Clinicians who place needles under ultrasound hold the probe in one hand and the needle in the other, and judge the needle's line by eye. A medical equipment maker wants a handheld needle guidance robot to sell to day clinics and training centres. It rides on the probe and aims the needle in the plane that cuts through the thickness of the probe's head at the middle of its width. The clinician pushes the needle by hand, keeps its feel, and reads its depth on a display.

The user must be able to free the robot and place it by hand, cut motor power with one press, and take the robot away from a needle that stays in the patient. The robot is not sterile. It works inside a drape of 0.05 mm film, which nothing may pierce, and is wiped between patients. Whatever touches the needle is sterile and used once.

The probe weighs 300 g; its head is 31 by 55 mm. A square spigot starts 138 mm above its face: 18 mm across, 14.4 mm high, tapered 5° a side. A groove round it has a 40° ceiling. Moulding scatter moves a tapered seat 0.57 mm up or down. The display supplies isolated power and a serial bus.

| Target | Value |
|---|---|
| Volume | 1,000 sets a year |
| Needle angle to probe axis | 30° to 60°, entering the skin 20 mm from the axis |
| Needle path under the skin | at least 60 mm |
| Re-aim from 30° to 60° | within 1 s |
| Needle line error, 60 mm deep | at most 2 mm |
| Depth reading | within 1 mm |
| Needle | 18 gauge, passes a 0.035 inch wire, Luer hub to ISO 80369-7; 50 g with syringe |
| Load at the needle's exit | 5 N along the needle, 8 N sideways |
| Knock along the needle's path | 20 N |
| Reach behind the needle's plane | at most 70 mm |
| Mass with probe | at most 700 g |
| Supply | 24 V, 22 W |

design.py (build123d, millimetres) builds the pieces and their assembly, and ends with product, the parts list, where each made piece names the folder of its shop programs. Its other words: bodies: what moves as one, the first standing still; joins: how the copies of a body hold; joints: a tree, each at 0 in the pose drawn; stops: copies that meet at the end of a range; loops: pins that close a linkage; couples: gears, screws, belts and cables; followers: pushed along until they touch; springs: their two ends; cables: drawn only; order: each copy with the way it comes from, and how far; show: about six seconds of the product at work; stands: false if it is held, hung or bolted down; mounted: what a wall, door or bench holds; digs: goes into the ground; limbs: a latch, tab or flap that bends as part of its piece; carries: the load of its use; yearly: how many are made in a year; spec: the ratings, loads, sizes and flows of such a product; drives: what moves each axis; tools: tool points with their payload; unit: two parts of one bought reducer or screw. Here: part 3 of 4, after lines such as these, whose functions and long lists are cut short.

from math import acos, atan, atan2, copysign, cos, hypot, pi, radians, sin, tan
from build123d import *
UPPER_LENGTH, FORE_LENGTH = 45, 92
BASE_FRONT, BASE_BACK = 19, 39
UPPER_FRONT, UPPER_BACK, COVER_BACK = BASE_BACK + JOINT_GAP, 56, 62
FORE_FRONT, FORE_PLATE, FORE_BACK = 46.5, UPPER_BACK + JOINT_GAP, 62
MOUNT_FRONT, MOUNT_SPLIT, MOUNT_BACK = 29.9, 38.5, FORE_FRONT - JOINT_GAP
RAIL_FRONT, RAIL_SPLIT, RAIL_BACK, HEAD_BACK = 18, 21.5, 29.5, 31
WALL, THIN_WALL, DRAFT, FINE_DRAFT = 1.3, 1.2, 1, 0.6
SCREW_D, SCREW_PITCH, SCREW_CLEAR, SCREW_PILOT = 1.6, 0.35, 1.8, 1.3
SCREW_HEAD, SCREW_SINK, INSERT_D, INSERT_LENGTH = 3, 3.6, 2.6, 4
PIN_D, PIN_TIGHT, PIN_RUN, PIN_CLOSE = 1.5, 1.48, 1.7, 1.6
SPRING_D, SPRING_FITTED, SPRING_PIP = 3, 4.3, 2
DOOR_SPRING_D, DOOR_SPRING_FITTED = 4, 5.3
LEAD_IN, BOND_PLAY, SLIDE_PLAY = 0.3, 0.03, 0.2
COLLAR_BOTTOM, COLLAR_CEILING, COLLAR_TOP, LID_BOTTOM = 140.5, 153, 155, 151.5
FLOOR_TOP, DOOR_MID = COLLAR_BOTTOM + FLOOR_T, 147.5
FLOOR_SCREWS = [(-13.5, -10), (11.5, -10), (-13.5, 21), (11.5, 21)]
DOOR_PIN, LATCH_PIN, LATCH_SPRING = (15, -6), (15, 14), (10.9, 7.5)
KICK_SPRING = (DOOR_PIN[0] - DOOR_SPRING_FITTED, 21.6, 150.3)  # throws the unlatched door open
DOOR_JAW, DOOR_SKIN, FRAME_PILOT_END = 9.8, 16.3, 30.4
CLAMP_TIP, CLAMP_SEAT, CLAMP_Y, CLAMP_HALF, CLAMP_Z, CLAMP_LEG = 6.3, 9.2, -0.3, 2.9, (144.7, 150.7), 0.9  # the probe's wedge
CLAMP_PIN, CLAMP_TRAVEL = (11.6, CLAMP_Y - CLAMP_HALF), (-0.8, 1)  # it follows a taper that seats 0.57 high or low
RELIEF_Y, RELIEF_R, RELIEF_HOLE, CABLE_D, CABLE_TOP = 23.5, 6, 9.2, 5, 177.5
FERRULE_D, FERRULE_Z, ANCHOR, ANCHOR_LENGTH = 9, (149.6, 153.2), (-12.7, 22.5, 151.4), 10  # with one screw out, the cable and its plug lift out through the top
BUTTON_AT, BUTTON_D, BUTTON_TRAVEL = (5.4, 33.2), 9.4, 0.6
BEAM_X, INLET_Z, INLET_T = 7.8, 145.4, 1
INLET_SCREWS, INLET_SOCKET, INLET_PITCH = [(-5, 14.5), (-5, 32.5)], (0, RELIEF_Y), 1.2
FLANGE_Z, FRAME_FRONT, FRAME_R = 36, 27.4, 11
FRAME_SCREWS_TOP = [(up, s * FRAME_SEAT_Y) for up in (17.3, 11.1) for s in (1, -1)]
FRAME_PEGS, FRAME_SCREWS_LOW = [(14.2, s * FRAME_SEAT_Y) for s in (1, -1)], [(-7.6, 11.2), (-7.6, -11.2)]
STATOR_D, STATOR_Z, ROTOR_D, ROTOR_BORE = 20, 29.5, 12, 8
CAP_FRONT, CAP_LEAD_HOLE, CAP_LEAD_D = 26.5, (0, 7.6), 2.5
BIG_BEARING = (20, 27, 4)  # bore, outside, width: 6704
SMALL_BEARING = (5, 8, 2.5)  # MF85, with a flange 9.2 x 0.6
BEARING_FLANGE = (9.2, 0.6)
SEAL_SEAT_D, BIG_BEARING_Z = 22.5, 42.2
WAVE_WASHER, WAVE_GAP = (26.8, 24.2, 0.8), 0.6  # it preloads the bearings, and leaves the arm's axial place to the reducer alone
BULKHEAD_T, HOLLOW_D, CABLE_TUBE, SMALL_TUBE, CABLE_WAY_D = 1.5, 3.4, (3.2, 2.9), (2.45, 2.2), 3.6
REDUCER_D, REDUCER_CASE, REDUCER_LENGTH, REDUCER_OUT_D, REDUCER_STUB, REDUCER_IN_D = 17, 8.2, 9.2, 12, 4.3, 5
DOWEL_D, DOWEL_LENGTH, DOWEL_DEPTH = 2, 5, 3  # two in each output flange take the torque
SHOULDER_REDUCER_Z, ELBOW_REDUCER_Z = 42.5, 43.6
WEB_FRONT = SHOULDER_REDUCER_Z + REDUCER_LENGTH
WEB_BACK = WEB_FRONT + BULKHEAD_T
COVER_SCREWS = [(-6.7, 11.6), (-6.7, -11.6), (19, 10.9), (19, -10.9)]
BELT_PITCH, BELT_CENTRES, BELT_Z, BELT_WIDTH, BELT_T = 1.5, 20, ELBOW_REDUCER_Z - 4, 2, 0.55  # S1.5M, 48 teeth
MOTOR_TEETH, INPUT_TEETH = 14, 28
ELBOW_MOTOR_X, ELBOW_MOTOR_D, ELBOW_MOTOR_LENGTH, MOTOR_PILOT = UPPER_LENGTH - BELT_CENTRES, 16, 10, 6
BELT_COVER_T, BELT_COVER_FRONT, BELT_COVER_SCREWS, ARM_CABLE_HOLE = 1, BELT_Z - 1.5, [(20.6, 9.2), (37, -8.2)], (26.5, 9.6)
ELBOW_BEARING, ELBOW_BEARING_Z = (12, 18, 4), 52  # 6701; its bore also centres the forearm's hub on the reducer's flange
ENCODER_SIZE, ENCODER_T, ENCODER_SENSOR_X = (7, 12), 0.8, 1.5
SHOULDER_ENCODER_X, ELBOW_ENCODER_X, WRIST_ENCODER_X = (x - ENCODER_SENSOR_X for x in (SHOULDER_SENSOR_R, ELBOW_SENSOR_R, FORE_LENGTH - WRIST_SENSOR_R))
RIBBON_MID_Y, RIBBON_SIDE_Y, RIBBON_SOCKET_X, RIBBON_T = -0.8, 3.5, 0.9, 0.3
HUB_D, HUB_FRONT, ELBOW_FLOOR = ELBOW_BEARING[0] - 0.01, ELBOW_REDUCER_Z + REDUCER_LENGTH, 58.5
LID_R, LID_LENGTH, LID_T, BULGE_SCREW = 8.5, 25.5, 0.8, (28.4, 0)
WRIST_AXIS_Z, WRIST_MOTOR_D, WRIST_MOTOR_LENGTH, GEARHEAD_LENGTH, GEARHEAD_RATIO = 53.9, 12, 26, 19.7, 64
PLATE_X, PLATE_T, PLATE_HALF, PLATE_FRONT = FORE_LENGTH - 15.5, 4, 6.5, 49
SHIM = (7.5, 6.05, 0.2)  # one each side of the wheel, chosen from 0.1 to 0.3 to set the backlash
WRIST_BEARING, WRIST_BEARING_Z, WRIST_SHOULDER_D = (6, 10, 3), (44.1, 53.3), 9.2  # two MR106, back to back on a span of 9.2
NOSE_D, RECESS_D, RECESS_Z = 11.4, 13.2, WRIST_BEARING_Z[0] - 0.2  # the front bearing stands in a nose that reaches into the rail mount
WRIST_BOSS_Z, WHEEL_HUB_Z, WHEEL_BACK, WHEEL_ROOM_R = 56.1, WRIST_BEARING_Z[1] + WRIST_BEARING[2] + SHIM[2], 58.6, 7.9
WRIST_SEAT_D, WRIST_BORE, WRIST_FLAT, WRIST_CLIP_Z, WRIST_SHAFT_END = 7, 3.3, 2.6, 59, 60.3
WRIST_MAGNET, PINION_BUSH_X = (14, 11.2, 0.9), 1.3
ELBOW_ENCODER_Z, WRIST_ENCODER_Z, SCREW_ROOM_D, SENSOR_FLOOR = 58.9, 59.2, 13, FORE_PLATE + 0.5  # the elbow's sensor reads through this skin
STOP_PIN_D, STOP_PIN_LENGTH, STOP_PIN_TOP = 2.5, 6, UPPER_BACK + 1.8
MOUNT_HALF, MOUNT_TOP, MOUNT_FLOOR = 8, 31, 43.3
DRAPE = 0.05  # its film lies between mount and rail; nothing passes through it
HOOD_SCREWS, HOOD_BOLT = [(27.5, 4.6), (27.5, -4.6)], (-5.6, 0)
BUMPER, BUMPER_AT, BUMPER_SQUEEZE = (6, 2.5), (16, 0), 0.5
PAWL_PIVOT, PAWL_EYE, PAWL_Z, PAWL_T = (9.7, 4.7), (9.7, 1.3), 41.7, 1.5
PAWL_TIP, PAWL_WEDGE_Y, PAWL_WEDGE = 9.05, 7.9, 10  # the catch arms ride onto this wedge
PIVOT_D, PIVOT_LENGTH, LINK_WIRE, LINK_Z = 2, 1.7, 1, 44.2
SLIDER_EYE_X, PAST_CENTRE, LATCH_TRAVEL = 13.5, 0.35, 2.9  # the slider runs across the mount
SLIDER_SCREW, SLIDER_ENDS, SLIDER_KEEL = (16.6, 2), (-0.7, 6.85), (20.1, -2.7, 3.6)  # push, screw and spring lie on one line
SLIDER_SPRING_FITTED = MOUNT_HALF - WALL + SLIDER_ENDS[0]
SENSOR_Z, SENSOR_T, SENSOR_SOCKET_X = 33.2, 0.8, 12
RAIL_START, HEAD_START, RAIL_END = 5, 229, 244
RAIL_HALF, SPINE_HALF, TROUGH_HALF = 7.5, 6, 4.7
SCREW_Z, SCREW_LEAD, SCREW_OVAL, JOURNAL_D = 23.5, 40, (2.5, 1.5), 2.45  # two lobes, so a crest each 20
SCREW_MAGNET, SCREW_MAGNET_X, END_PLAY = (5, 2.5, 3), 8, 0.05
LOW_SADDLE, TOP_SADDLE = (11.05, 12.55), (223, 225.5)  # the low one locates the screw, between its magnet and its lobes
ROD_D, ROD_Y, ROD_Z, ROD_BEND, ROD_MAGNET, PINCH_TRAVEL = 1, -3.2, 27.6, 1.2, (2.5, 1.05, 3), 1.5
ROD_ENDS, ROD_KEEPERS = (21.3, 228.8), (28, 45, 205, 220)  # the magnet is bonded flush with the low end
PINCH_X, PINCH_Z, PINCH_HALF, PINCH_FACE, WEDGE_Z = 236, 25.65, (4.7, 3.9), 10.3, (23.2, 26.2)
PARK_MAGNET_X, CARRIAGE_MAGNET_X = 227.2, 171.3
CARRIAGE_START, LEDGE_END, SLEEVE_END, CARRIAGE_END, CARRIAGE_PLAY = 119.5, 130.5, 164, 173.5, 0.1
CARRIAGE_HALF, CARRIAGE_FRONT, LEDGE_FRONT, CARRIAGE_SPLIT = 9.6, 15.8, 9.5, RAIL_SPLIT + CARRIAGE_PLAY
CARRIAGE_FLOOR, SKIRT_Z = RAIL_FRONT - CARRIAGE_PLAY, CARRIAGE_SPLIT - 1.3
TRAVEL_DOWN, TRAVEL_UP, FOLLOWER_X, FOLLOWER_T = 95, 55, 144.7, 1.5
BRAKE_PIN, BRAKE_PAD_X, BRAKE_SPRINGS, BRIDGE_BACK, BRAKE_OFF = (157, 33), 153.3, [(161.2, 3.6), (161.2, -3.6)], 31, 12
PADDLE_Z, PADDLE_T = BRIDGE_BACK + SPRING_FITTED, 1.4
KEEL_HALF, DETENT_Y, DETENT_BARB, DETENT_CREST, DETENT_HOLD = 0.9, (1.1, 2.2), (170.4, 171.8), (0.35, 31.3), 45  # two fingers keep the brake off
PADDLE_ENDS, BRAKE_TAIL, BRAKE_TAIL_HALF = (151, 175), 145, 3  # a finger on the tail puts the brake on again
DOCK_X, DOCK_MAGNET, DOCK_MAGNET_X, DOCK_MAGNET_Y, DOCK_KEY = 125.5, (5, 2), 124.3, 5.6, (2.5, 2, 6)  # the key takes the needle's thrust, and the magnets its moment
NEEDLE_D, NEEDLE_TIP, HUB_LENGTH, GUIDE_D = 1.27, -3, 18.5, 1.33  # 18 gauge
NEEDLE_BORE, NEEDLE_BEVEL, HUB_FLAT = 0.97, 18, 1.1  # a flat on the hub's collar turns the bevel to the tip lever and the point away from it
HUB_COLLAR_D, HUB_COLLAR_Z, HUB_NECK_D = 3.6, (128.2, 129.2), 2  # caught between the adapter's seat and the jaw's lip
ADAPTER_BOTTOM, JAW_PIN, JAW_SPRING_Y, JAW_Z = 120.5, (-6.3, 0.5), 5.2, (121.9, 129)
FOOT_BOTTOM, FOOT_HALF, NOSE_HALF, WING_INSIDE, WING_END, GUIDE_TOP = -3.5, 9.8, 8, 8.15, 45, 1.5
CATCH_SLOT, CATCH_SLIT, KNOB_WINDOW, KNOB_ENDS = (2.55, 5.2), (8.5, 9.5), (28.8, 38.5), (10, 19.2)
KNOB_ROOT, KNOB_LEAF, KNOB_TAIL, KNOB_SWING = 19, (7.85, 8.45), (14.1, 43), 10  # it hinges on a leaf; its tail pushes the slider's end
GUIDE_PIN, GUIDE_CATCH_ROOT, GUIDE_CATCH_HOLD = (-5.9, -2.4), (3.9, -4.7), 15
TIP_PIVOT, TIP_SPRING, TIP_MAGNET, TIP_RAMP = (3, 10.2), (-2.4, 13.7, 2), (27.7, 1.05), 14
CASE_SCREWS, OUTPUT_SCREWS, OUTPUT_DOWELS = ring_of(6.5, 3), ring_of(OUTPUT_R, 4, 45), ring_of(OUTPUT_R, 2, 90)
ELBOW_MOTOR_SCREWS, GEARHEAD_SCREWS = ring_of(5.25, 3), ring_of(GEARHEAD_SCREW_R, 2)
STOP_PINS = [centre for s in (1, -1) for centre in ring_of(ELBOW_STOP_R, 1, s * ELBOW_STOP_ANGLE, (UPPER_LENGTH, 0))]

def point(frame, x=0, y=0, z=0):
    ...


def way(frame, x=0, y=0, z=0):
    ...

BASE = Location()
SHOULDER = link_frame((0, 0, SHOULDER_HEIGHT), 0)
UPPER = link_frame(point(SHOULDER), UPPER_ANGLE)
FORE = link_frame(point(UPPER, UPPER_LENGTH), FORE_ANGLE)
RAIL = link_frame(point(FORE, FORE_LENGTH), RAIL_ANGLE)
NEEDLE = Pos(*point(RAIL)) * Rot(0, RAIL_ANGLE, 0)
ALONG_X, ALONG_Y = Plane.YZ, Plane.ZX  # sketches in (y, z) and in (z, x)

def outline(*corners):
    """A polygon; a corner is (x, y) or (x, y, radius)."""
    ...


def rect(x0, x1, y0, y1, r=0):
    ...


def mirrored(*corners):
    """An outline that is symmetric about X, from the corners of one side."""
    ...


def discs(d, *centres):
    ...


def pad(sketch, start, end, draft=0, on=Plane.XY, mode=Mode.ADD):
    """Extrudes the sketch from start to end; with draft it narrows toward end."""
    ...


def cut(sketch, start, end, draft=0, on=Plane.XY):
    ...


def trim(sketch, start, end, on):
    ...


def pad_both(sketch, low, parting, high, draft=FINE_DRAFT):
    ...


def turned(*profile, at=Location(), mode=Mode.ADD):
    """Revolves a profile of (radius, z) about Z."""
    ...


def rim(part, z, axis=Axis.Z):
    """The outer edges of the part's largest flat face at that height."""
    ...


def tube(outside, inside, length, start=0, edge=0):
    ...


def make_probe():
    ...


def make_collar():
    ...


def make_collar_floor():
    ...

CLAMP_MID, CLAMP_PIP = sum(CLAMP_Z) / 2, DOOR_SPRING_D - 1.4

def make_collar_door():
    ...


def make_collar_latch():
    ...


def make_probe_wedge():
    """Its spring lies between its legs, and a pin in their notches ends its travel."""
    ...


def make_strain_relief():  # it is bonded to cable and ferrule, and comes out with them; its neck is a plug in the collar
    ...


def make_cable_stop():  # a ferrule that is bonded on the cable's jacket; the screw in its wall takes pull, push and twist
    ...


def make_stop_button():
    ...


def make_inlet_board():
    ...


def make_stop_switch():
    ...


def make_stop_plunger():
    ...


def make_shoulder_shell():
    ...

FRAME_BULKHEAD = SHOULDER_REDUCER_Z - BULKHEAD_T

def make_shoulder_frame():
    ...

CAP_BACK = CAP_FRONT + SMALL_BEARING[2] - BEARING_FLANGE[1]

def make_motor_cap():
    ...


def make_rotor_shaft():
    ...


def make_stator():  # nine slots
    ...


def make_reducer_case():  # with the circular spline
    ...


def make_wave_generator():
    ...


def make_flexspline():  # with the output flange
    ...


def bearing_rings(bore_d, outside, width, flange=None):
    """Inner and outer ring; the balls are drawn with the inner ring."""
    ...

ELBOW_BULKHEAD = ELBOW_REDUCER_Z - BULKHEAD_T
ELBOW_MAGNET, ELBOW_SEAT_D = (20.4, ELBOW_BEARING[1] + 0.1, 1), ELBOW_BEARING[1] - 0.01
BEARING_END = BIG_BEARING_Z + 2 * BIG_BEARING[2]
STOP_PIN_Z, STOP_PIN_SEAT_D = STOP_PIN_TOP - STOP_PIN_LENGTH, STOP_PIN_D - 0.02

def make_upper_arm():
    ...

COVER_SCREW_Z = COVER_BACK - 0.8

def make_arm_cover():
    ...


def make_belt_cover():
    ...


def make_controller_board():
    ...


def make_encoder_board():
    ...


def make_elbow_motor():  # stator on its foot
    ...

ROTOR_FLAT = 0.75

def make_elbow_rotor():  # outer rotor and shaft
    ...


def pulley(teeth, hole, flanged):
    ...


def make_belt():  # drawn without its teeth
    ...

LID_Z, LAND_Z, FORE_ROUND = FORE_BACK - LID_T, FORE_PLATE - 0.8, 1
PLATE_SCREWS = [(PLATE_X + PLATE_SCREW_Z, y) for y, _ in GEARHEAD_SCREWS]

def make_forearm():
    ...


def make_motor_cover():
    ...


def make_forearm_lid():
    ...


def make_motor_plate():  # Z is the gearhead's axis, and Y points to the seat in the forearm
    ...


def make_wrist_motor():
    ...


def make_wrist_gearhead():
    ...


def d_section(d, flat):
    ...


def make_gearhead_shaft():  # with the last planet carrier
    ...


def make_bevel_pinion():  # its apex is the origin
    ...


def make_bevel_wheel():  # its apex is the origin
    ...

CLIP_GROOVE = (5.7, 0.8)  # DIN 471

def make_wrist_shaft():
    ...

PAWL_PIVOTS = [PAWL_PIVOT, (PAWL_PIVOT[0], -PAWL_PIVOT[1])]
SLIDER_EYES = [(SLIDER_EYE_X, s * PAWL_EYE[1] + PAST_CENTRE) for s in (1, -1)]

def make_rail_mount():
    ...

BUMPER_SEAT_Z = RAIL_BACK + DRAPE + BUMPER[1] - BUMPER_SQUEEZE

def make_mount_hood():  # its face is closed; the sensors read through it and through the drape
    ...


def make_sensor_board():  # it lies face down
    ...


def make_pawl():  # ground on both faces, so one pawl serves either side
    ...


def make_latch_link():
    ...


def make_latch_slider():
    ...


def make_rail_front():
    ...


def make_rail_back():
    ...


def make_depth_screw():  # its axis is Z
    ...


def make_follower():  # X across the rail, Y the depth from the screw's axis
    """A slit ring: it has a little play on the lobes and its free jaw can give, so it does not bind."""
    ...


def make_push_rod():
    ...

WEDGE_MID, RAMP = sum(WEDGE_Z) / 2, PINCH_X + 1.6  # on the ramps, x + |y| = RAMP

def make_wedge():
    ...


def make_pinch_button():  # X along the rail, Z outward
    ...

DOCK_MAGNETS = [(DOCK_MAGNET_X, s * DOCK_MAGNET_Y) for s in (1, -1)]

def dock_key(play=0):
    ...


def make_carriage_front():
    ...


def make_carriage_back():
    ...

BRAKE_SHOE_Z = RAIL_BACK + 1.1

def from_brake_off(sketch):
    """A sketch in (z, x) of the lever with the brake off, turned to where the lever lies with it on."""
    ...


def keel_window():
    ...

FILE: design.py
def make_brake_lever():
    (x, z), (low, high), shoe = BRAKE_PIN, PADDLE_ENDS, BRAKE_PAD_X - 1.5
    with BuildPart() as p:
        pad(mirrored((BRAKE_TAIL, BRAKE_TAIL_HALF, 1.5), (low, BRAKE_TAIL_HALF, 0.8), (low, 7, 1), (high, 7, 4)), PADDLE_Z, PADDLE_Z + PADDLE_T)
        fillet(rim(p, PADDLE_Z + PADDLE_T), 0.5)
        for s in (1, -1):  # ribs under the tail
            pad(outline((PADDLE_Z, BRAKE_TAIL + 0.8), (PADDLE_Z - 2.6, shoe), (PADDLE_Z, shoe)), s * 0.9, s * 1.9, on=ALONG_Y)
        with BuildPart(mode=Mode.PRIVATE) as hub:
            pad(rect(x - 1.75, x + 1.75, -5.05, 5.05), PADDLE_Z, z - 1.7, FINE_DRAFT)
            fillet(rim(hub, z - 1.7).filter_by(Axis.Y), 1.6)
        add(hub.part)
        pad(rect(BRAKE_PAD_X - 1.6, BRAKE_PAD_X + 1.6, -4.2, 4.2), PADDLE_Z, BRAKE_SHOE_Z, FINE_DRAFT)
        # A rib between the springs, and the keel that stops on the bridge and snaps between its fingers
        pad(rect(PADDLE_Z - 2.2, PADDLE_Z, x + 1, SLEEVE_END), -KEEL_HALF, KEEL_HALF, on=ALONG_Y)
        keel = outline((34.4, 163.3), (BRIDGE_BACK, 162.7), (BRIDGE_BACK, SLEEVE_END + 0.2), (29.9, 168.5), (29.9, 173), (32.3, 173.5))
        pad(from_brake_off(keel) - keel_window(), -KEEL_HALF, KEEL_HALF, on=ALONG_Y)
        cut(discs(PIN_RUN, (z, x)), -8, 8, on=ALONG_Y)
    return p.part


# Needle adapter

JAW_TAIL = -9.7


def jaw_room():
    """Entered from the far side: the jaw's fork and the pocket of its spring."""
    low, high, outside = JAW_Z[0] - 0.1, JAW_Z[1] + 0.1, JAW_TAIL - 0.7
    with BuildPart() as p:
        pad(rect(-5, 2.9, low, high), outside, -2.4, FINE_DRAFT, ALONG_X)
        pad(rect(-5, -0.4, low, high), outside, 0.5, FINE_DRAFT, ALONG_X)
        pad(rect(-5, 7.7, low, high), outside, -8.7, FINE_DRAFT, ALONG_X)
        pad(discs(SPRING_D + 0.3, (JAW_SPRING_Y, sum(JAW_Z) / 2)), outside, JAW_TAIL + SPRING_FITTED, FINE_DRAFT, ALONG_X)
    return p.part


def needle_vee():
    """It has no draft: it aims the needle at the guide."""
    apex = NEEDLE_D / 2 / sin(radians(45))
    return outline((-1.7, -1.2), (-1.7, apex - 1.7), (0, apex), (1.7, apex - 1.7), (1.7, -1.2))


def make_needle_adapter():
    back, half = LEDGE_FRONT, 9.4
    with BuildPart() as p:
        pad(outline((-half, -2.4, 1.5), (-1.8, -2.4, 0.5), (-1.75, -0.9), (1.75, -0.9), (1.9, -8.5, 1.2), (half, -8.5, 5.5), (half, back), (-half, back)), ADAPTER_BOTTOM, LEDGE_END, FINE_DRAFT)
        chamfer(rim(p, LEDGE_END).filter_by(lambda e: e.center().X > 2.9 and e.center().Y < back - 1), 0.8)
        cut(needle_vee(), ADAPTER_BOTTOM, LEDGE_END)
        # Seat of the hub's collar, jaw's room, spring pocket, coring and dock
        cut(Rot(0, 0, 90) * d_section(HUB_COLLAR_D + 0.3, HUB_FLAT + 0.15), LEDGE_END, HUB_COLLAR_Z[0])
        cut(rect(-2.6, 0, -3, -0.6), LEDGE_END, JAW_Z[1])
        add(jaw_room(), mode=Mode.SUBTRACT)
        cut(outline((3.2, -7.1, 0.3), (half - 1.4, -7.1, 4), (half - 1.4, 6.2, 0.5), (-4.2, 6.2, 0.3), (-4.2, 4.2), (-1, 4.2), (-1, 3), (1.4, 3), (3.2, 1.2)), ADAPTER_BOTTOM, LEDGE_END - 1.5, FINE_DRAFT)
        cut(discs(PIN_TIGHT, JAW_PIN), ADAPTER_BOTTOM, LEDGE_END)
        pad(dock_key(SLIDE_PLAY), back - 0.5, back + DOCK_KEY[2], FINE_DRAFT, ALONG_Y)
        chamfer(rim(p, back + DOCK_KEY[2], Axis.Y), LEAD_IN)
        cut(discs(DOCK_MAGNET[0] + 0.05, *DOCK_MAGNETS), back + 1, back - DOCK_MAGNET[1], on=ALONG_Y)
    return p.part


JAW_NOTCH_END = -2.1


def jaw_notch():
    return rect(-HUB_COLLAR_D / 2 - 0.15, 1, HUB_COLLAR_Z[0] - 0.1, HUB_COLLAR_Z[1] + 0.03)


def make_adapter_jaw():
    y, grip, mid, lip = JAW_PIN[1], -NEEDLE_D / 2, sum(JAW_Z) / 2, -HUB_NECK_D / 2 - 0.05
    with BuildPart() as p:
        pad_both(outline((-11.1, 6.8, 0.5), (-11.1, -1.5, 3), (-9.2, -7.8, 2.5), (-2, -7.8, 1), (0.4, -5.4, 1), (0.5, grip), (-3.9, grip), (-4.3, y + 2, 1.9), (JAW_TAIL, y + 1.8), (JAW_TAIL, 6.8, 0.5)),
                 JAW_Z[0], mid, LEDGE_END)
        chamfer(rim(p, LEDGE_END), 0.4)
        cut(outline((-13, -3.1), (-1.2, -2.6), (-1.2, lip), (2, lip), (2, 9), (-13, 9)), LEDGE_END, JAW_Z[1])
        cut(rect(-5.2, -1.6, -5.4, -4, 0.4), LEDGE_END, LEDGE_END - 0.4)
        # The hub's collar ramps the lip aside and snaps under it; coring and the spring's pip
        cut(jaw_notch(), JAW_NOTCH_END, 2, on=ALONG_X)
        cut(outline((lip, LEDGE_END - 0.9), (lip, LEDGE_END), (lip - 0.9, LEDGE_END)), -2, 2, on=ALONG_X)
        cut(outline((-8.7, -3.3, 0.5), (-7.8, -6.4, 1), (-2.6, -6.4, 0.5), (-1, -4.8, 0.5), (-1, -3.3, 0.5)), JAW_Z[0], LEDGE_END - 1.7, DRAFT)
        pad(discs(SPRING_PIP, (JAW_SPRING_Y, mid)), JAW_TAIL - 0.3, JAW_TAIL + 1, on=ALONG_X)
        cut(discs(PIN_RUN, JAW_PIN), *JAW_Z)
    return p.part


def make_needle():
    r, heel = NEEDLE_D / 2, NEEDLE_TIP + NEEDLE_D / tan(radians(NEEDLE_BEVEL))
    with BuildPart() as p:
        pad(discs(NEEDLE_D) - discs(NEEDLE_BORE), NEEDLE_TIP, LEDGE_END + 5)
        cut(outline((NEEDLE_TIP, 0.02 - r), (heel, r + 0.02), (NEEDLE_TIP, r + 0.02)), -1, 1, on=ALONG_Y)
    return p.part


def make_needle_hub():  # female Luer, ISO 80369-7: 4.27 at the mouth, 6 % taper
    (low, high), collar, neck = [z - LEDGE_END for z in HUB_COLLAR_Z], HUB_COLLAR_D / 2, HUB_NECK_D / 2
    with BuildPart() as p:
        turned((NEEDLE_D / 2, low), (collar - LEAD_IN, low), (collar, low + LEAD_IN), (collar, high), (neck, high), (neck, 0), (NEEDLE_D / 2, 0))
        cut(rect(-collar, collar, HUB_FLAT, collar), low, high)
        turned((NEEDLE_D / 2, 0), (neck, 0), (1.5, 2.5), (2.6, 4), (2.8, 9), (3.1, HUB_LENGTH), (4.27 / 2, HUB_LENGTH), (4.27 / 2 - 0.27, HUB_LENGTH - 9), (0.8, 6), (NEEDLE_D / 2, 5))
        pad((discs(7.8) & rect(-4, 4, -3.1, 3.1)) - discs(5), HUB_LENGTH - 1.2, HUB_LENGTH)
        for turn in (0, 90):
            pad(Rot(0, 0, turn) * (rect(-3, 3, -0.35, 0.35) - discs(2.6)), 2.5, 6.5)
    return p.part


# Foot and guide

FOOT_CEILING, CHEEK_TOP, HUMP_TOP = RAIL_START - WALL, 23.5, 12
CATCH_FACE_Y = PAWL_Z + PAWL_T + DRAPE - (WING_INSIDE + 0.07 - PAWL_WEDGE_Y) * tan(radians(PAWL_WEDGE))


def foot_room(inset=0):
    """The hollow under the foot, which the insert's sole closes."""
    x, wide, back = NOSE_HALF - WALL - inset, FOOT_HALF - WALL - inset, RAIL_BACK - WALL - inset
    return outline((-x, 1 + inset), (-3.6 + inset, 1 + inset), (-3.6 + inset, -6), (6.1 - inset, -6), (6.1 - inset, 2.6), (x, 3.4), (x, 15), (wide, 18.2), (wide, back), (-wide, back), (-wide, 18.2), (-x, 15))


def foot_hollow():
    with BuildPart() as p:
        pad(foot_room(), FOOT_BOTTOM, FOOT_CEILING, FINE_DRAFT)
        pad(rect(-10, -3, -6, -0.2), FOOT_BOTTOM, 3.1, FINE_DRAFT)
    return p.part


def needle_well():
    return outline((-1.7, -3), (10, -3), (10, 8.3), (-1.7, 8.3, 6))


def catch_openings():
    """The slot for the pawl, and the slit that leaves the catch arm free to spring over it."""
    (low, high), root = CATCH_SLIT, KNOB_WINDOW[0]
    return rect(RAIL_BACK + 0.2, CATCH_FACE_Y, *CATCH_SLOT, 0.15) + outline((root, low, 0.45), (WING_END - 0.5, low, 1.5), (WING_END + 0.3, low - 3), (50, low - 3), (50, high), (root, high, 0.45))


def knob_window():
    return rect(*KNOB_WINDOW, CATCH_SLIT[0] + 0.1, KNOB_ENDS[1] + 0.15, 0.45)


WING_HEEL = [(WING_END - 3, FOOT_BOTTOM), (WING_END, 0)]


def make_foot():
    inside = WING_INSIDE + 0.28
    with BuildPart() as p:
        pad(outline((-NOSE_HALF, -4.5, 1.5), (-3.4, -4.5, 1.5), (-3.4, -0.4), (5, -0.4), (5, -1.6), (NOSE_HALF, -1.6, 2.6), (NOSE_HALF, 14, 4), (FOOT_HALF, RAIL_FRONT - 0.5, 4), (FOOT_HALF, WING_END + 1),
                    (-FOOT_HALF, WING_END + 1), (-FOOT_HALF, RAIL_FRONT - 0.5, 4), (-NOSE_HALF, 14, 4)), FOOT_BOTTOM, CHEEK_TOP, FINE_DRAFT)
        trim(outline((-6, FOOT_BOTTOM), *WING_HEEL, (WING_END - 0.4, CHEEK_TOP, 1), (RAIL_FRONT, CHEEK_TOP, 4), (RAIL_FRONT - 0.3, RAIL_START), (-6, RAIL_START)), -12, 12, ALONG_X)
        # The rail's socket and the room for the mount
        socket = [(RAIL_HALF + 0.25, RAIL_FRONT - 2), (RAIL_HALF + 0.25, RAIL_SPLIT + 0.25), (SPINE_HALF + 0.25, RAIL_SPLIT + 0.25), (SPINE_HALF + 0.25, 27), (inside, 27), (inside, 35)]
        room = [(inside, RAIL_BACK - 0.28), (inside, CATCH_FACE_Y + 0.5), (inside + 1.2, WING_END + 0.3), (inside + 1.2, 50)]  # with a lead-in over the pawls
        for side, floor in ((socket, RAIL_START), (room, FOOT_BOTTOM)):
            cut(outline(*side, *[(-x, y) for x, y in reversed(side)]), CHEEK_TOP + 0.1, floor, FINE_DRAFT)
        cut(rect(0, KNOB_LEAF[1] + 0.14, KNOB_ROOT - 0.2, 30), CHEEK_TOP + 0.1, KNOB_ENDS[0] - 0.05, FINE_DRAFT)  # for the knob's leaf
        with BuildPart(mode=Mode.PRIVATE) as hump:
            pad(rect(-5.2, 5.2, 13.5, RAIL_FRONT - 0.03), RAIL_START, HUMP_TOP, FINE_DRAFT)
            fillet(rim(hump, HUMP_TOP).sort_by(Axis.Y)[0], 3)
            for s in (1, -1):
                cut(rect(s * 4.7, s * 6, 15.7, 16.8), HUMP_TOP, RAIL_START, FINE_DRAFT)
        add(hump.part)
        add(foot_hollow(), mode=Mode.SUBTRACT)
        cut(rect(-3.6, 3.6, 14.8, 16.7), FOOT_CEILING, HUMP_TOP - 2.2, DRAFT)
        cut(needle_well(), RAIL_START, GUIDE_TOP, DRAFT)
        cut(discs(PIN_TIGHT, GUIDE_PIN), 3, RAIL_START)
        for s in (1, -1):
            cut(catch_openings(), s * (WING_INSIDE - 0.1), s * 12, on=ALONG_X)
        cut(knob_window(), WING_INSIDE - 0.1, 12, on=ALONG_X)
    return p.part


def needle_way(top):
    turned((0, FOOT_BOTTOM), (GUIDE_D / 2, FOOT_BOTTOM), (GUIDE_D / 2, top - 1.2), (1.5, top), (0, top), mode=Mode.SUBTRACT)


TIP_STOP_Y, TIP_RANGE = 21, (-2, 2.2)  # at rest the lever's nose stays beside the bore's centre
TIP_PIN_D, TIP_HUB_D, TIP_HUB_Z = 1.8, 3.8, -1.1


def make_guide_insert():
    sole, x, y = FOOT_BOTTOM + 1.2, *TIP_PIVOT
    nose = outline((-3.45, 0), (3.3, 0), (3.3, 1.1), (2.6, 1.1), (2.6, 2.8), (5.9, 2.8), (6.55, 3.6), (6.55, 8.6), (4.4, 8.6), (4.4, y + 1.5), (1.6, y + 1.5), (1.6, 8.6), (-3.45, 8.6))
    with BuildPart() as p:
        pad(foot_room(0.05) & rect(-12, 12, 2.8, 40), FOOT_BOTTOM, sole)
        pad(outline((GUIDE_PIN[0] - 1.8, GUIDE_PIN[1] - 1.8, 1.7), (GUIDE_PIN[0] + 1.8, GUIDE_PIN[1] - 1.8, 1.7), (GUIDE_PIN[0] + 1.8, -1.4), (-3, -1.4), (-3, 3), (-3.5, 3), (-3.5, -0.4), (GUIDE_PIN[0] - 1.8, -0.4)), FOOT_BOTTOM, sole)
        pad(nose, FOOT_BOTTOM, GUIDE_TOP, FINE_DRAFT)
        cut(rect(-2.1, 5.2, 4.1, 7.3, 0.5), FOOT_BOTTOM, GUIDE_TOP - WALL, DRAFT)
        needle_way(GUIDE_TOP)
        cut(discs(PIN_D, GUIDE_PIN), FOOT_BOTTOM, sole)
        # Pivot, spring cradle and stops of the tip lever
        cut(discs(TIP_HUB_D + 0.4, TIP_PIVOT), GUIDE_TOP, TIP_HUB_Z - 0.05)
        pad(discs(TIP_PIN_D, TIP_PIVOT), TIP_HUB_Z - 0.05, FOOT_CEILING - 0.05)
        seat_x, seat_y, seat_z = TIP_SPRING
        pad(rect(seat_x - 1.2, 0, seat_y - 2.7, seat_y + 2.7), sole, FOOT_CEILING - 0.05, FINE_DRAFT)
        cut(rect(seat_x - 0.03, 1, seat_y - 1.62, seat_y + 1.62), FOOT_CEILING, seat_z - 1.6, FINE_DRAFT)
        for side, angle in zip((-1, 1), TIP_RANGE):
            stop = x + side * 1.0 / cos(radians(angle)) + (TIP_STOP_Y - y) * tan(radians(angle))
            pad(discs(1.5, (stop + side * 0.72, TIP_STOP_Y)), sole, 3, FINE_DRAFT)
    return p.part


def door_pocket():
    with BuildPart() as p:
        pad(rect(-2, 2, -1.2, 0.8, 0.3), -7.5, -2.8, DRAFT, ALONG_Y)
    return p.part


def make_guide_door():
    x, y = GUIDE_PIN
    low, mid, inner, outer, root = FOOT_BOTTOM + 1.3, 0, GUIDE_CATCH_ROOT[0] - 0.45, GUIDE_CATCH_ROOT[0] + 0.45, GUIDE_CATCH_ROOT[1]
    # The barb's holding face is a slight ramp: a firm pull on the tab lifts it, a side load on the needle does not.
    catch = [(outer, root - 0.3), (outer, 2.65, 0.3), (inner, 2.65), (2.7, 1.65), (2.7, 1.06 + (inner - 2.7) * tan(radians(GUIDE_CATCH_HOLD))), (inner, 1.06), (inner, root)]
    with BuildPart() as p:
        pad(discs(3.6, GUIDE_PIN) + rect(x, -2, y - 1.8, y + 0.8), low, 3)
        pad_both(outline((-2.8, -0.02), (-2.8, -6.8, 1), (3, -6.8), (5.6, -8.6, 0.8), (6.9, -7.4, 0.8), *catch, (2.4, root), (2.4, -0.02)), FOOT_BOTTOM, mid, 4)
        cut(rect(-3.5, 6, -2, 3) + rect(3, 6, root, 3), 4, GUIDE_TOP)
        needle_way(GUIDE_TOP)
        add(door_pocket(), mode=Mode.SUBTRACT)
        cut(discs(PIN_CLOSE, GUIDE_PIN), low, 3)
    return p.part


TIP_LEVER_Z = (GUIDE_TOP + 0.2, FOOT_CEILING - 0.15)


def make_tip_lever():
    x, y, nose = *TIP_PIVOT, NEEDLE_D / 2
    low, high = TIP_LEVER_Z
    seat, (end, level) = TIP_SPRING[0] + SPRING_FITTED, TIP_MAGNET
    with BuildPart() as p:
        pad(rect(x - 1, x + 1.2, 1, y) + rect(x - 1, x + 1, y, end), low, high)
        pad(discs(TIP_HUB_D, TIP_PIVOT), TIP_HUB_Z, high)
        pad(outline((nose, -0.1), (nose + 0.75, -1.7), (x + 1.2, -1.7, 1), (x + 1.2, 1.6), (x - 1, 1.6), (nose, 0.9)), low, RAIL_START, FINE_DRAFT)  # it leads in a needle that is laid in from the front
        pad(discs(2 * (high - level), (level, x)), end - 3, end, on=ALONG_Y)  # its magnet faces the sensor in the mount
        cut(outline((low + 0.3, nose), (RAIL_START, nose + (RAIL_START - low - 0.3) * tan(radians(TIP_RAMP))), (RAIL_START, nose)), -2, 2, on=ALONG_Y)  # the blunt heel of the needle's bevel slides down this ramp
        pad(rect(seat, x + 1, TIP_SPRING[1] - 1.5, TIP_SPRING[1] + 1.5), high, TIP_SPRING[2] - 1.5)
        pad(discs(SPRING_PIP, TIP_SPRING[1:]), seat, seat - 1, on=ALONG_X)
        cut(discs(TIP_PIN_D + 0.15, TIP_PIVOT), TIP_HUB_Z, high)
        cut(discs(3.05, (level, x)), end, end - 2, on=ALONG_Y)
    return p.part


KNOB_MID, KNOB_HINGE = sum(KNOB_ENDS) / 2, (sum(KNOB_LEAF) / 2, (RAIL_SPLIT + KNOB_WINDOW[0]) / 2)
KNOB_UNDER, KNOB_FACE = WING_INSIDE + 0.05, 11.3

def make_release_knob():
    near, far, (low, high), (tail_low, tip) = KNOB_WINDOW[0] + 0.15, KNOB_WINDOW[1] - 0.4, KNOB_ENDS, KNOB_TAIL
    push, heel = SLIDER_ENDS[1] + 0.15, KNOB_HINGE[1] + 0.15
    with BuildPart() as p:
        pad(rect(near, far, low, high, 0.6), KNOB_UNDER, KNOB_FACE, DRAFT, ALONG_X)
        fillet(rim(p, KNOB_FACE, Axis.X), 0.5)
        # The leaf's root is bonded in the foot. The heel beside it rocks on the rail and takes the push; the tail lies under the wing
        pad(rect(RAIL_HALF + 0.1, KNOB_LEAF[1], KNOB_ROOT, RAIL_SPLIT), low, high - 1)
        pad(rect(*KNOB_LEAF, RAIL_SPLIT, near + 1), low, KNOB_MID)
        pad(outline((KNOB_UNDER, heel), (SPINE_HALF, heel, 0.3), (SPINE_HALF, heel + 0.6, 0.3), (KNOB_UNDER - 0.9, near + 1), (KNOB_UNDER, near + 1)), KNOB_MID + 0.7, high - 0.1)
        pad(outline((KNOB_UNDER, near + 2), (push, far - 2), (push, tip, 0.4), (KNOB_UNDER, tip)), tail_low, high - 0.1)
    return p.part


# Standard parts

def countersunk_screw(length):
    """ISO 14581 and its thread-forming kin, with a T5 recess."""
    with BuildPart() as p:
        turned((0, 0), (SCREW_HEAD / 2, 0), (SCREW_HEAD / 2, -0.3), (SCREW_D / 2, -1), (SCREW_D / 2, 0.2 - length), (SCREW_D / 2 - 0.2, -length), (0, -length))
        with BuildSketch():
            RegularPolygon(0.7, 6)
        extrude(amount=-0.6, mode=Mode.SUBTRACT)
    return p.part


def cap_screw(length, shoulder=0, head=(3, 1.6)):
    with BuildPart() as p:
        pad(discs(head[0]), shoulder, shoulder + head[1])
        if shoulder:
            pad(discs(PIVOT_D), 0, shoulder)
        turned((0, 0), (SCREW_D / 2, 0), (SCREW_D / 2, 0.2 - length), (SCREW_D / 2 - 0.2, -length), (0, -length))
        with BuildSketch(Plane.XY.offset(shoulder + head[1])):
            RegularPolygon(0.75, 6, major_radius=False)
        extrude(amount=-0.7, mode=Mode.SUBTRACT)
    return p.part


def make_board_screw():
    with BuildPart() as p:
        turned((0, 1.41), (1.1, 1.41), (1.6, 0.82), (1.6, 0), (0.85, 0), (0.85, -3.64), (0.15, -5), (0, -5))
        cut(rect(-0.8, 0.8, -0.2, 0.2) + rect(-0.2, 0.2, -0.8, 0.8), 1.41, 0.6)
    return p.part


def rod(d, length, edge=0.15):  # a pin's knurl is left off
    with BuildPart() as p:
        pad(discs(d), 0, length)
        chamfer(p.edges().filter_by(GeomType.CIRCLE), edge)
    return p.part


def o_ring(bore_d, cord):
    with BuildPart() as p:
        Torus((bore_d + cord) / 2, cord / 2)
    return p.part


def make_circlip():  # DIN 471: pliers spread it over the shaft's end
    with BuildPart() as p:
        pad(discs(8, (-0.15, 0)) + (discs(11) & rect(0, 6, -2.3, 2.3)) - discs(CLIP_GROOVE[0]) - rect(0, 6, -0.2, 0.2) - discs(1.15, (4.2, 1.2), (4.2, -1.2)), 0, 0.7)
    return p.part


def rubber_foot(d, height):
    with BuildPart() as p:
        turned((0, 0), (d / 2, 0), (0.42 * d, -height), (0, -height))
    return p.part


# Coil springs: outside, wire, active coils, free length, fitted length
STIFF_SPRING, LIGHT_SPRING = (SPRING_D, 0.4, 4, 5.7, SPRING_FITTED), (SPRING_D, 0.3, 5, 7, SPRING_FITTED)
SLIDER_SPRING, DOOR_SPRING = (SPRING_D, 0.3, 6, 8.2, SLIDER_SPRING_FITTED), (DOOR_SPRING_D, 0.45, 4.5, 7.9, DOOR_SPRING_FITTED)
CLAMP_SPRING = (DOOR_SPRING_D, 0.6, 5.5, 9.8, DOOR_SKIN - CLAMP_SEAT)


def coil(spring):  # the room that its coils take
    outside, wire, *_, fitted = spring
    return tube(outside, outside - 2 * wire, fitted)


def make_door_spring():
    return coil(DOOR_SPRING)


def make_clamp_spring():
    return coil(CLAMP_SPRING)


def make_stiff_spring():
    return coil(STIFF_SPRING)


def make_light_spring():
    return coil(LIGHT_SPRING)


def make_slider_spring():
    return coil(SLIDER_SPRING)


# Places

FLIP = Rot(180, 0, 0)


def along(origin, z_dir, x_dir=None):
    return (Plane(origin, x_dir, z_dir) if x_dir else Plane(origin, z_dir=z_dir)).location


def on_holes(frame, centres, z, piece, turn=Location()):
    return [frame * Pos(x, y, z) * turn * piece for x, y in centres]


ELBOW = UPPER * Pos(UPPER_LENGTH, 0, 0)
ELBOW_MOTOR = UPPER * Pos(ELBOW_MOTOR_X, 0, 0)
WRIST = FORE * Pos(FORE_LENGTH, 0, 0)
GEARHEAD = FORE * along((PLATE_X, 0, WRIST_AXIS_Z), (1, 0, 0), (0, 1, 0))
DEPTH_SCREW = RAIL * along((0, 0, SCREW_Z), (1, 0, 0), (0, 1, 0))
STOP_SWITCH = Pos(*BUTTON_AT, INLET_Z + INLET_T)
WRIST_BEARINGS = [WRIST * Pos(0, 0, z) for z in WRIST_BEARING_Z]
BIG_BEARINGS = [SHOULDER * Pos(0, 0, BIG_BEARING_Z + k * BIG_BEARING[2]) for k in (0, 1)]
SIDES = (1, -1)
ELBOW_TUBE_END, WRIST_TUBE_END = ELBOW_FLOOR - 0.3, WRIST_SHAFT_END - 0.3
CABLE_RUN_Z, LOOP_Z = BELT_Z - 3.9, WEB_BACK + 1.3
RIBBON_MOUTH, RIBBON_LIFT = RIBBON_SOCKET_X + 1.8, ENCODER_T + 0.5  # from an encoder board's middle and from its face

if __name__ == "__main__":
    screw_4, screw_6, screw_8, forming_screw = countersunk_screw(4), countersunk_screw(6), countersunk_screw(8), countersunk_screw(6)
    big_inner, big_outer = bearing_rings(*BIG_BEARING)
    small_inner, small_outer = bearing_rings(*SMALL_BEARING, BEARING_FLANGE)
    (elbow_inner, elbow_outer), (wrist_inner, wrist_outer) = bearing_rings(*ELBOW_BEARING), bearing_rings(*WRIST_BEARING)
    reducer_case, wave_generator, flexspline = make_reducer_case(), make_wave_generator(), make_flexspline()
    encoder_board, forearm_lid, pawl, latch_link, pinch_button = make_encoder_board(), make_forearm_lid(), make_pawl(), make_latch_link(), make_pinch_button()
    door_spring, light_spring, stiff_spring, shim = make_door_spring(), make_light_spring(), make_stiff_spring(), tube(*SHIM)
    pin_10, dowel, park_magnet, dock_magnet = rod(PIN_D, 10), rod(DOWEL_D, DOWEL_LENGTH, 0.2), rod(3, 1, 0.2), rod(*DOCK_MAGNET, 0.2)
    assembly = Compound(children=[
        BASE * make_probe(),  # Probe-1
        BASE * make_collar(),  # Collar-1
        BASE * make_collar_floor(),  # Collar floor-1
        BASE * make_collar_door(),  # Collar door-1
        BASE * make_collar_latch(),  # Collar latch-1
        BASE * make_probe_wedge(),  # Probe wedge-1
        along((CLAMP_SEAT, CLAMP_Y, CLAMP_MID), (1, 0, 0)) * make_clamp_spring(),  # Clamp spring-1
        Pos(*DOOR_PIN, COLLAR_CEILING - 12) * rod(PIN_D, 13),  # Door pin-1
        Pos(*LATCH_PIN, DOOR_MID - 5) * pin_10,  # Pin-1
        Pos(*CLAMP_PIN, DOOR_MID - 5) * pin_10,  # Pin-2
        along((*LATCH_SPRING, DOOR_MID), (1, 0, 0)) * door_spring,  # Door spring-1
        along(KICK_SPRING, (1, 0, 0)) * door_spring,  # Door spring-2
        *on_holes(SHOULDER, FRAME_SCREWS_TOP, FLANGE_Z, tube(INSERT_D, SCREW_D, INSERT_LENGTH, -INSERT_LENGTH)),  # Collar insert
        Pos(0, RELIEF_Y, COLLAR_TOP) * make_strain_relief(),  # Strain relief-1
        Pos(0, RELIEF_Y) * make_cable_stop(),  # Cable stop-1
        along(ANCHOR, (-1, 0, 0)) * countersunk_screw(ANCHOR_LENGTH),  # Cable screw-1
        Pos(*BUTTON_AT, COLLAR_TOP) * make_stop_button(),  # Stop button-1
        STOP_SWITCH * make_stop_switch(),  # Stop switch-1
        STOP_SWITCH * make_stop_plunger(),  # Stop plunger-1
        Pos(0, 0, INLET_Z) * make_inlet_board(),  # Inlet board-1
        *on_holes(BASE, INLET_SCREWS, INLET_Z, make_board_screw(), FLIP),  # Board screw
        *on_holes(BASE, FLOOR_SCREWS, COLLAR_BOTTOM, forming_screw, FLIP),  # Floor screw
        SHOULDER * make_shoulder_shell(),  # Shoulder shell-1
        SHOULDER * make_shoulder_frame(),  # Shoulder frame-1
        *on_holes(SHOULDER, FRAME_SCREWS_TOP, BASE_BACK, screw_8),  # Collar screw
        *on_holes(SHOULDER, FRAME_SCREWS_LOW, BASE_BACK, countersunk_screw(8)),  # Frame screw
        SHOULDER * Pos(0, 0, STATOR_Z) * make_stator(),  # Shoulder stator-1
        SHOULDER * Pos(0, 0, STATOR_Z) * tube(ROTOR_D, ROTOR_BORE, FLANGE_Z - STATOR_Z, edge=0.2),  # Shoulder rotor-1
        SHOULDER * make_rotor_shaft(),  # Rotor shaft-1
        SHOULDER * make_motor_cap(),  # Motor cap-1
        SHOULDER * Pos(*CAP_LEAD_HOLE) * tube(*SMALL_TUBE, CAP_BACK - CAP_FRONT + 0.6, CAP_FRONT - 0.3),  # Cap bush-1
        SHOULDER * Pos(0, 0, CAP_FRONT) * small_inner,  # Small inner ring-1
        SHOULDER * Pos(0, 0, CAP_FRONT) * small_outer,  # Small outer ring-1
        SHOULDER * Pos(0, 0, SHOULDER_REDUCER_Z) * reducer_case,  # Reducer case-1
        SHOULDER * Pos(0, 0, SHOULDER_REDUCER_Z) * wave_generator,  # Wave generator-1
        UPPER * Pos(0, 0, SHOULDER_REDUCER_Z) * flexspline,  # Flexspline-1
        *on_holes(UPPER, OUTPUT_DOWELS, WEB_FRONT - DOWEL_DEPTH, dowel),  # Output dowel
        *on_holes(SHOULDER, CASE_SCREWS, FRAME_BULKHEAD, screw_4, FLIP),  # Short screw
        SHOULDER * Pos(0, 0, (BASE_BACK + BIG_BEARING_Z) / 2) * o_ring(SEAL_SEAT_D, 2.5),  # Shoulder seal-1
        *[place * big_inner for place in BIG_BEARINGS],  # Big inner ring
        *[place * big_outer for place in BIG_BEARINGS],  # Big outer ring
        UPPER * tube(*WAVE_WASHER, BEARING_END + (WAVE_GAP - WAVE_WASHER[2]) / 2),  # Wave washer-1
        SHOULDER * tube(23, BIG_BEARING[0] + 0.04, 1, BEARING_END),  # Shoulder magnet-1
        UPPER * tube(*CABLE_TUBE, WEB_BACK - CAP_FRONT, CAP_FRONT),  # Shoulder tube-1
        UPPER * make_upper_arm(),  # Upper arm-1
        *on_holes(UPPER, STOP_PINS, STOP_PIN_Z, rod(STOP_PIN_D, STOP_PIN_LENGTH, 0.2)),  # Stop pin
        *on_holes(UPPER, OUTPUT_SCREWS, WEB_BACK, screw_4),  # Short screw
        UPPER * Pos(SHOULDER_ENCODER_X, 0, WEB_BACK + ENCODER_T) * FLIP * encoder_board,  # Encoder board-1
        UPPER * Pos(0, 0, UPPER_BACK) * make_controller_board(),  # Controller board-1
        UPPER * make_arm_cover(),  # Arm cover-1
        *on_holes(UPPER, COVER_SCREWS, COVER_SCREW_Z, screw_8),  # Long screw
        UPPER * make_belt_cover(),  # Belt cover-1
        UPPER * Pos(*ARM_CABLE_HOLE) * tube(*CABLE_TUBE, BULKHEAD_T + 0.6, ELBOW_BULKHEAD - 0.3),  # Arm bush-1
        ELBOW_MOTOR * Pos(0, 0, ELBOW_REDUCER_Z) * make_elbow_motor(),  # Elbow motor-1
        ELBOW_MOTOR * Pos(0, 0, ELBOW_REDUCER_Z) * make_elbow_rotor(),  # Elbow rotor-1
        *on_holes(ELBOW_MOTOR, ELBOW_MOTOR_SCREWS, ELBOW_BULKHEAD, screw_4, FLIP),  # Short screw
        ELBOW_MOTOR * Pos(0, 0, BELT_Z) * pulley(MOTOR_TEETH, d_section(2 + BOND_PLAY, ROTOR_FLAT + 0.01), flanged=True),  # Motor pulley-1
        ELBOW * Pos(0, 0, BELT_Z) * pulley(INPUT_TEETH, discs(REDUCER_IN_D), flanged=False),  # Input pulley-1
        UPPER * make_belt(),  # Belt-1
        ELBOW * Pos(0, 0, ELBOW_REDUCER_Z) * reducer_case,  # Reducer case-2
        ELBOW * Pos(0, 0, ELBOW_REDUCER_Z) * wave_generator,  # Wave generator-2
        FORE * Pos(0, 0, ELBOW_REDUCER_Z) * flexspline,  # Flexspline-2
        *on_holes(FORE, OUTPUT_DOWELS, HUB_FRONT - DOWEL_DEPTH, dowel),  # Output dowel
        *on_holes(ELBOW, CASE_SCREWS, ELBOW_BULKHEAD, screw_4, FLIP),  # Short screw
        *on_holes(UPPER, BELT_COVER_SCREWS, BELT_COVER_FRONT, screw_6, FLIP),  # Belt cover screw
        ELBOW * tube(*ELBOW_MAGNET, UPPER_BACK - ELBOW_MAGNET[2]),  # Elbow magnet-1
        ELBOW * Pos(0, 0, ELBOW_BEARING_Z) * elbow_inner,  # Elbow inner ring-1
        ELBOW * Pos(0, 0, ELBOW_BEARING_Z) * elbow_outer,  # Elbow outer ring-1
        FORE * tube(*CABLE_TUBE, ELBOW_TUBE_END - BELT_Z + 0.3, BELT_Z - 0.3),  # Elbow tube-1
        FORE * make_forearm(),  # Forearm-1
        *on_holes(FORE, OUTPUT_SCREWS, ELBOW_FLOOR, screw_8),  # Long screw
        FORE * Pos(ELBOW_ENCODER_X, 0, ELBOW_ENCODER_Z + ENCODER_T) * FLIP * encoder_board,  # Encoder board-2
        FORE * Pos(WRIST_ENCODER_X, 0, WRIST_ENCODER_Z + ENCODER_T) * FLIP * encoder_board,  # Wrist encoder board-1
        FORE * Pos(0, 0, LID_Z) * forearm_lid,  # Forearm lid-1
        WRIST * Pos(0, 0, LID_Z) * Rot(0, 0, 180) * forearm_lid,  # Forearm lid-2
        FORE * make_motor_cover(),  # Motor cover-1
        FORE * Pos(*BULGE_SCREW, FORE_BACK) * forming_screw,  # Cover screw-1
        GEARHEAD * make_motor_plate(),  # Motor plate-1
        GEARHEAD * make_wrist_motor(),  # Wrist motor-1
        GEARHEAD * make_wrist_gearhead(),  # Wrist gearhead-1
        GEARHEAD * make_gearhead_shaft(),  # Gearhead shaft-1
        GEARHEAD * tube(MOTOR_PILOT + 0.02, 3.02, 4, PINION_BUSH_X, 0.15),  # Pinion bush-1
        *on_holes(GEARHEAD, GEARHEAD_SCREWS, PLATE_T, cap_screw(6)),  # Gearhead screw
        *on_holes(FORE, PLATE_SCREWS, WRIST_ENCODER_Z, countersunk_screw(4)),  # Plate screw
        GEARHEAD * Pos(0, 0, FORE_LENGTH - PLATE_X) * make_bevel_pinion(),  # Bevel pinion-1
        WRIST * Pos(0, 0, WRIST_AXIS_Z) * FLIP * make_bevel_wheel(),  # Bevel wheel-1
        RAIL * Rot(0, 0, 180) * make_wrist_shaft(),  # Wrist shaft-1
        RAIL * tube(*CABLE_TUBE, WRIST_TUBE_END - MOUNT_SPLIT, MOUNT_SPLIT),  # Wrist tube-1
        *[RAIL * Pos(0, 0, z - SHIM[2]) * shim for z in (WHEEL_HUB_Z, WRIST_CLIP_Z)],  # Wheel shim
        *[place * wrist_inner for place in WRIST_BEARINGS],  # Wrist inner ring
        *[place * wrist_outer for place in WRIST_BEARINGS],  # Wrist outer ring
        RAIL * Pos(0, 0, WRIST_CLIP_Z) * Rot(0, 0, 180) * make_circlip(),  # Wrist clip-1
        WRIST * tube(*WRIST_MAGNET, WHEEL_BACK),  # Wrist magnet-1
        WRIST * Pos(0, 0, MOUNT_BACK - 1) * o_ring(NOSE_D, 1),  # Wrist seal-1
        RAIL * make_rail_mount(),  # Rail mount-1
        RAIL * make_mount_hood(),  # Mount hood-1
        RAIL * Pos(*BUMPER_AT, BUMPER_SEAT_Z) * rubber_foot(*BUMPER),  # Rail bumper-1
        *on_holes(RAIL, HOOD_SCREWS, MOUNT_BACK, countersunk_screw(12)),  # Hood screw
        RAIL * Pos(*HOOD_BOLT, MOUNT_FRONT) * FLIP * countersunk_screw(12),  # Hood bolt-1
        RAIL * Pos(0, 0, SENSOR_Z + SENSOR_T) * FLIP * make_sensor_board(),  # Sensor board-1
        *[RAIL * Pos(0, 0, PAWL_Z + PAWL_T / 2) * turn * pawl for turn in (Location(), FLIP)],  # Pawl
        *[RAIL * along((*eye, LINK_Z), (0, 0, 1), (PAWL_EYE[0] - SLIDER_EYE_X, -PAST_CENTRE, 0)) * latch_link for eye in SLIDER_EYES],  # Latch link
        RAIL * make_latch_slider(),  # Latch slider-1
        RAIL * along((SLIDER_SCREW[0], SLIDER_ENDS[0], PAWL_Z), (0, -1, 0)) * make_slider_spring(),  # Slider spring-1
        *on_holes(RAIL, [*PAWL_PIVOTS, SLIDER_SCREW], MOUNT_FLOOR, cap_screw(2.5, PIVOT_LENGTH, (3.4, 1)), FLIP),  # Shoulder screw
        RAIL * make_rail_front(),  # Rail front-1
        RAIL * make_rail_back(),  # Rail back-1
        DEPTH_SCREW * make_depth_screw(),  # Depth screw-1
        DEPTH_SCREW * tube(*SCREW_MAGNET, SCREW_MAGNET_X),  # Screw magnet-1
        DEPTH_SCREW * Pos(0, 0, FOLLOWER_X) * make_follower(),  # Follower-1
        RAIL * make_push_rod(),  # Push rod-1
        RAIL * along((ROD_ENDS[0], ROD_Y, ROD_Z), (1, 0, 0)) * tube(*ROD_MAGNET),  # Rod magnet-1
        RAIL * make_wedge(),  # Wedge-1
        RAIL * along((TOP_SADDLE[1], 0, WEDGE_MID), (1, 0, 0)) * light_spring,  # Light spring-1
        RAIL * along((PINCH_X, 0, PINCH_Z), (0, 1, 0), (1, 0, 0)) * pinch_button,  # Pinch button-1
        RAIL * along((PINCH_X, 0, PINCH_Z), (0, -1, 0), (1, 0, 0)) * pinch_button,  # Teal pinch button-1
        RAIL * Pos(PARK_MAGNET_X, 0, RAIL_FRONT + WALL - 0.35) * park_magnet,  # Park magnet-1
        RAIL * make_carriage_front(),  # Carriage front-1
        RAIL * make_carriage_back(),  # Carriage back-1
        RAIL * Pos(CARRIAGE_MAGNET_X, 0, CARRIAGE_FLOOR - 1.05) * park_magnet,  # Park magnet-2
        RAIL * make_brake_lever(),  # Brake lever-1
        RAIL * along((BRAKE_PIN[0], -7, BRAKE_PIN[1]), (0, 1, 0)) * rod(PIN_D, 14),  # Brake pin-1
        *on_holes(RAIL, BRAKE_SPRINGS, BRIDGE_BACK, stiff_spring),  # Stiff spring
        *on_holes(RAIL, [(BRAKE_PAD_X, 2.2 * s) for s in SIDES], BRAKE_SHOE_Z, rubber_foot(3, 1.2)),  # Brake pad
        *[RAIL * Pos(*at, z) * dock_magnet for z in (LEDGE_FRONT, LEDGE_FRONT - DOCK_MAGNET[1]) for at in DOCK_MAGNETS],  # Dock magnet
        NEEDLE * make_needle_adapter(),  # Needle adapter-1
        NEEDLE * make_adapter_jaw(),  # Adapter jaw-1
        NEEDLE * Pos(*JAW_PIN, ADAPTER_BOTTOM) * pin_10,  # Pin-3
        NEEDLE * along((JAW_TAIL, JAW_SPRING_Y, sum(JAW_Z) / 2), (1, 0, 0)) * stiff_spring,  # Stiff spring-3
        NEEDLE * make_needle(),  # Needle-1
        NEEDLE * Pos(0, 0, LEDGE_END) * make_needle_hub(),  # Needle hub-1
        NEEDLE * make_foot(),  # Foot-1
        NEEDLE * make_guide_insert(),  # Guide insert-1
        NEEDLE * make_guide_door(),  # Guide door-1
        NEEDLE * Pos(*GUIDE_PIN, FOOT_BOTTOM + 0.2) * rod(PIN_D, 8),  # Guide pin-1
        NEEDLE * make_tip_lever(),  # Tip lever-1
        NEEDLE * along((TIP_PIVOT[0], *TIP_MAGNET), (0, -1, 0)) * rod(3, 2, 0.2),  # Tip magnet-1
        NEEDLE * along(TIP_SPRING, (1, 0, 0)) * light_spring,  # Light spring-2
        NEEDLE * make_release_knob(),  # Release knob-1
    ])


def made(folder, material, finish, **more):
    return {"folder": folder, "material": material, "finish": finish, **more}


def bought(name, grams, finish="steel", material="stainless steel 304", **more):
    return {"bought": name, "grams": grams, "finish": finish, "material": material, **more}


def tapped(centres, start, end):
    return [{"male": False, "d": SCREW_D, "pitch": SCREW_PITCH, "from": [x, y, start], "to": [x, y, end]} for x, y in centres]


def screw(name, length, start=-1, pitch=SCREW_PITCH):
    return bought(name, round(0.03 + 0.014 * length, 2), "blackened steel", threads=[{"male": True, "d": SCREW_D, "pitch": pitch, "from": [0, 0, start], "to": [0, 0, -length]}])


def copies(name, *numbers):
    return [f"{name}-{n}" for n in numbers]


def hinge(name, on, moves, at, axis, **more):
    return {"name": name, "type": "hinge", "on": on, "moves": moves, "at": at, "axis": axis, **more}


def slide(name, on, moves, at, axis, travel, **more):
    return {"name": name, "type": "slide", "on": on, "moves": moves, "at": at, "axis": axis, "range": travel, **more}


def stop(joint, at, *between):
    return {"joint": joint, "at": at, "between": list(between)}


def put(names, come_from=None, travel=15, **more):
    return {"put": [names] if isinstance(names, str) else names, **({"from": come_from, "travel": travel} if come_from else {}), **more}


def group(name, *steps):
    return {"group": name, "steps": list(steps)}


def spring(copy, body, frame, start, other, end):
    return {"copy": copy, "from": [body, point(frame, *start)], "to": [other, point(frame, *end)]}


def run(body, frame, *stations):
    """Points of a cable on one body: (place, heading) in the link's frame."""
    return [[body, point(frame, *place), way(frame, *heading)] for place, heading in stations]


def cable(d, cores, finish, *runs):
    return {"d": d, "cores": cores, "finish": finish, "through": [station for part in runs for station in part]}


def ribbon(*runs):  # flat flexible cable, 4 ways at 0.5 and 2.5 wide; it is drawn round
    return cable(RIBBON_T, 4, "white plastic", *runs)


def ribbon_socket(board_x, board_z, side, y):
    """The mouth of an encoder board's socket: the inlet on side -1, the outlet on side 1."""
    return (board_x + side * RIBBON_MOUTH, y, board_z + RIBBON_LIFT), (1, 0, 0)


def service_loop(side, end):
    """A lead's slack under the controller, from the shoulder's tube to its socket: the arm draws off its bearings over it."""
    return run("upper arm", UPPER, ((0, 0.7 * side, WEB_BACK), (0, 0, 1)), ((-2.2, side, LOOP_Z + 0.6), (-1, 0, 0)), ((-8, 1.2 * side, LOOP_Z), (-1, 0, 0)), ((-11.5, 4.5 * side, LOOP_Z), (0, side, 0)),
               ((-8, 7.8 * side, LOOP_Z), (1, 0, 0)), ((-2.6, 4.4 * side, LOOP_Z), (0.7, -0.7 * side, 0)), ((-0.2, 2.3 * side, UPPER_BACK + 0.5), (0, 0, 1)), (end, (0, side, 0)))


BLACK, ANODISED, PALE, GREY, DARK, TEAL = "#1d1c1f plastic", "#1d1c1f anodised", "#d9d7da plastic", "#a9a8ab plastic", "#58585b plastic", "#14c2a0 plastic"
ALUMINIUM, SHEET, HOUSING, ACETAL = "aluminium 6061-T6", "aluminium 5052-H32", "PC-ABS", "acetal (POM)"
REDUCER = "flat strain wave reducer 17 x 9.2 with size 5 gear set, 100:1, 0.6 N m (2.7 momentary), hollow shaft, input and output bearings, built to order"
SHOULDER_MOTOR = "frameless brushless motor 20 x 6.5, 24 V 2 W, 66 ohm, 60 mN m/A, 10 mN m rated, Hall sensors"
ELBOW_MOTOR_NAME = "outer rotor brushless motor 16 x 10, 24 V 2 W, 66 ohm, 30 mN m/A, 5 mN m rated, Hall sensors"
WRIST_MOTOR = f"brushless motor 12 mm, geared {GEARHEAD_RATIO}:1 with 0.3 degrees of backlash, 24 V 3 W, 66 ohm, 19 mN m/A, 3.5 mN m rated, Hall sensors"
STOP_SWITCH_NAME, NEEDLE_NAME = "latching push switch 4.4 x 4.4, 30 V 1 A, normally closed", "introducer needle 18 G x 133, bevel-ground, with collared and keyed Luer hub"
FRONT, BACK, UP, DOWN = [0, -1, 0], [0, 1, 0], [0, 0, 1], [0, 0, -1]
UP_RAIL, DOWN_RAIL, NEAR_SIDE, FAR_SIDE = way(RAIL, 1), way(RAIL, -1), way(RAIL, 0, 1), way(RAIL, 0, -1)
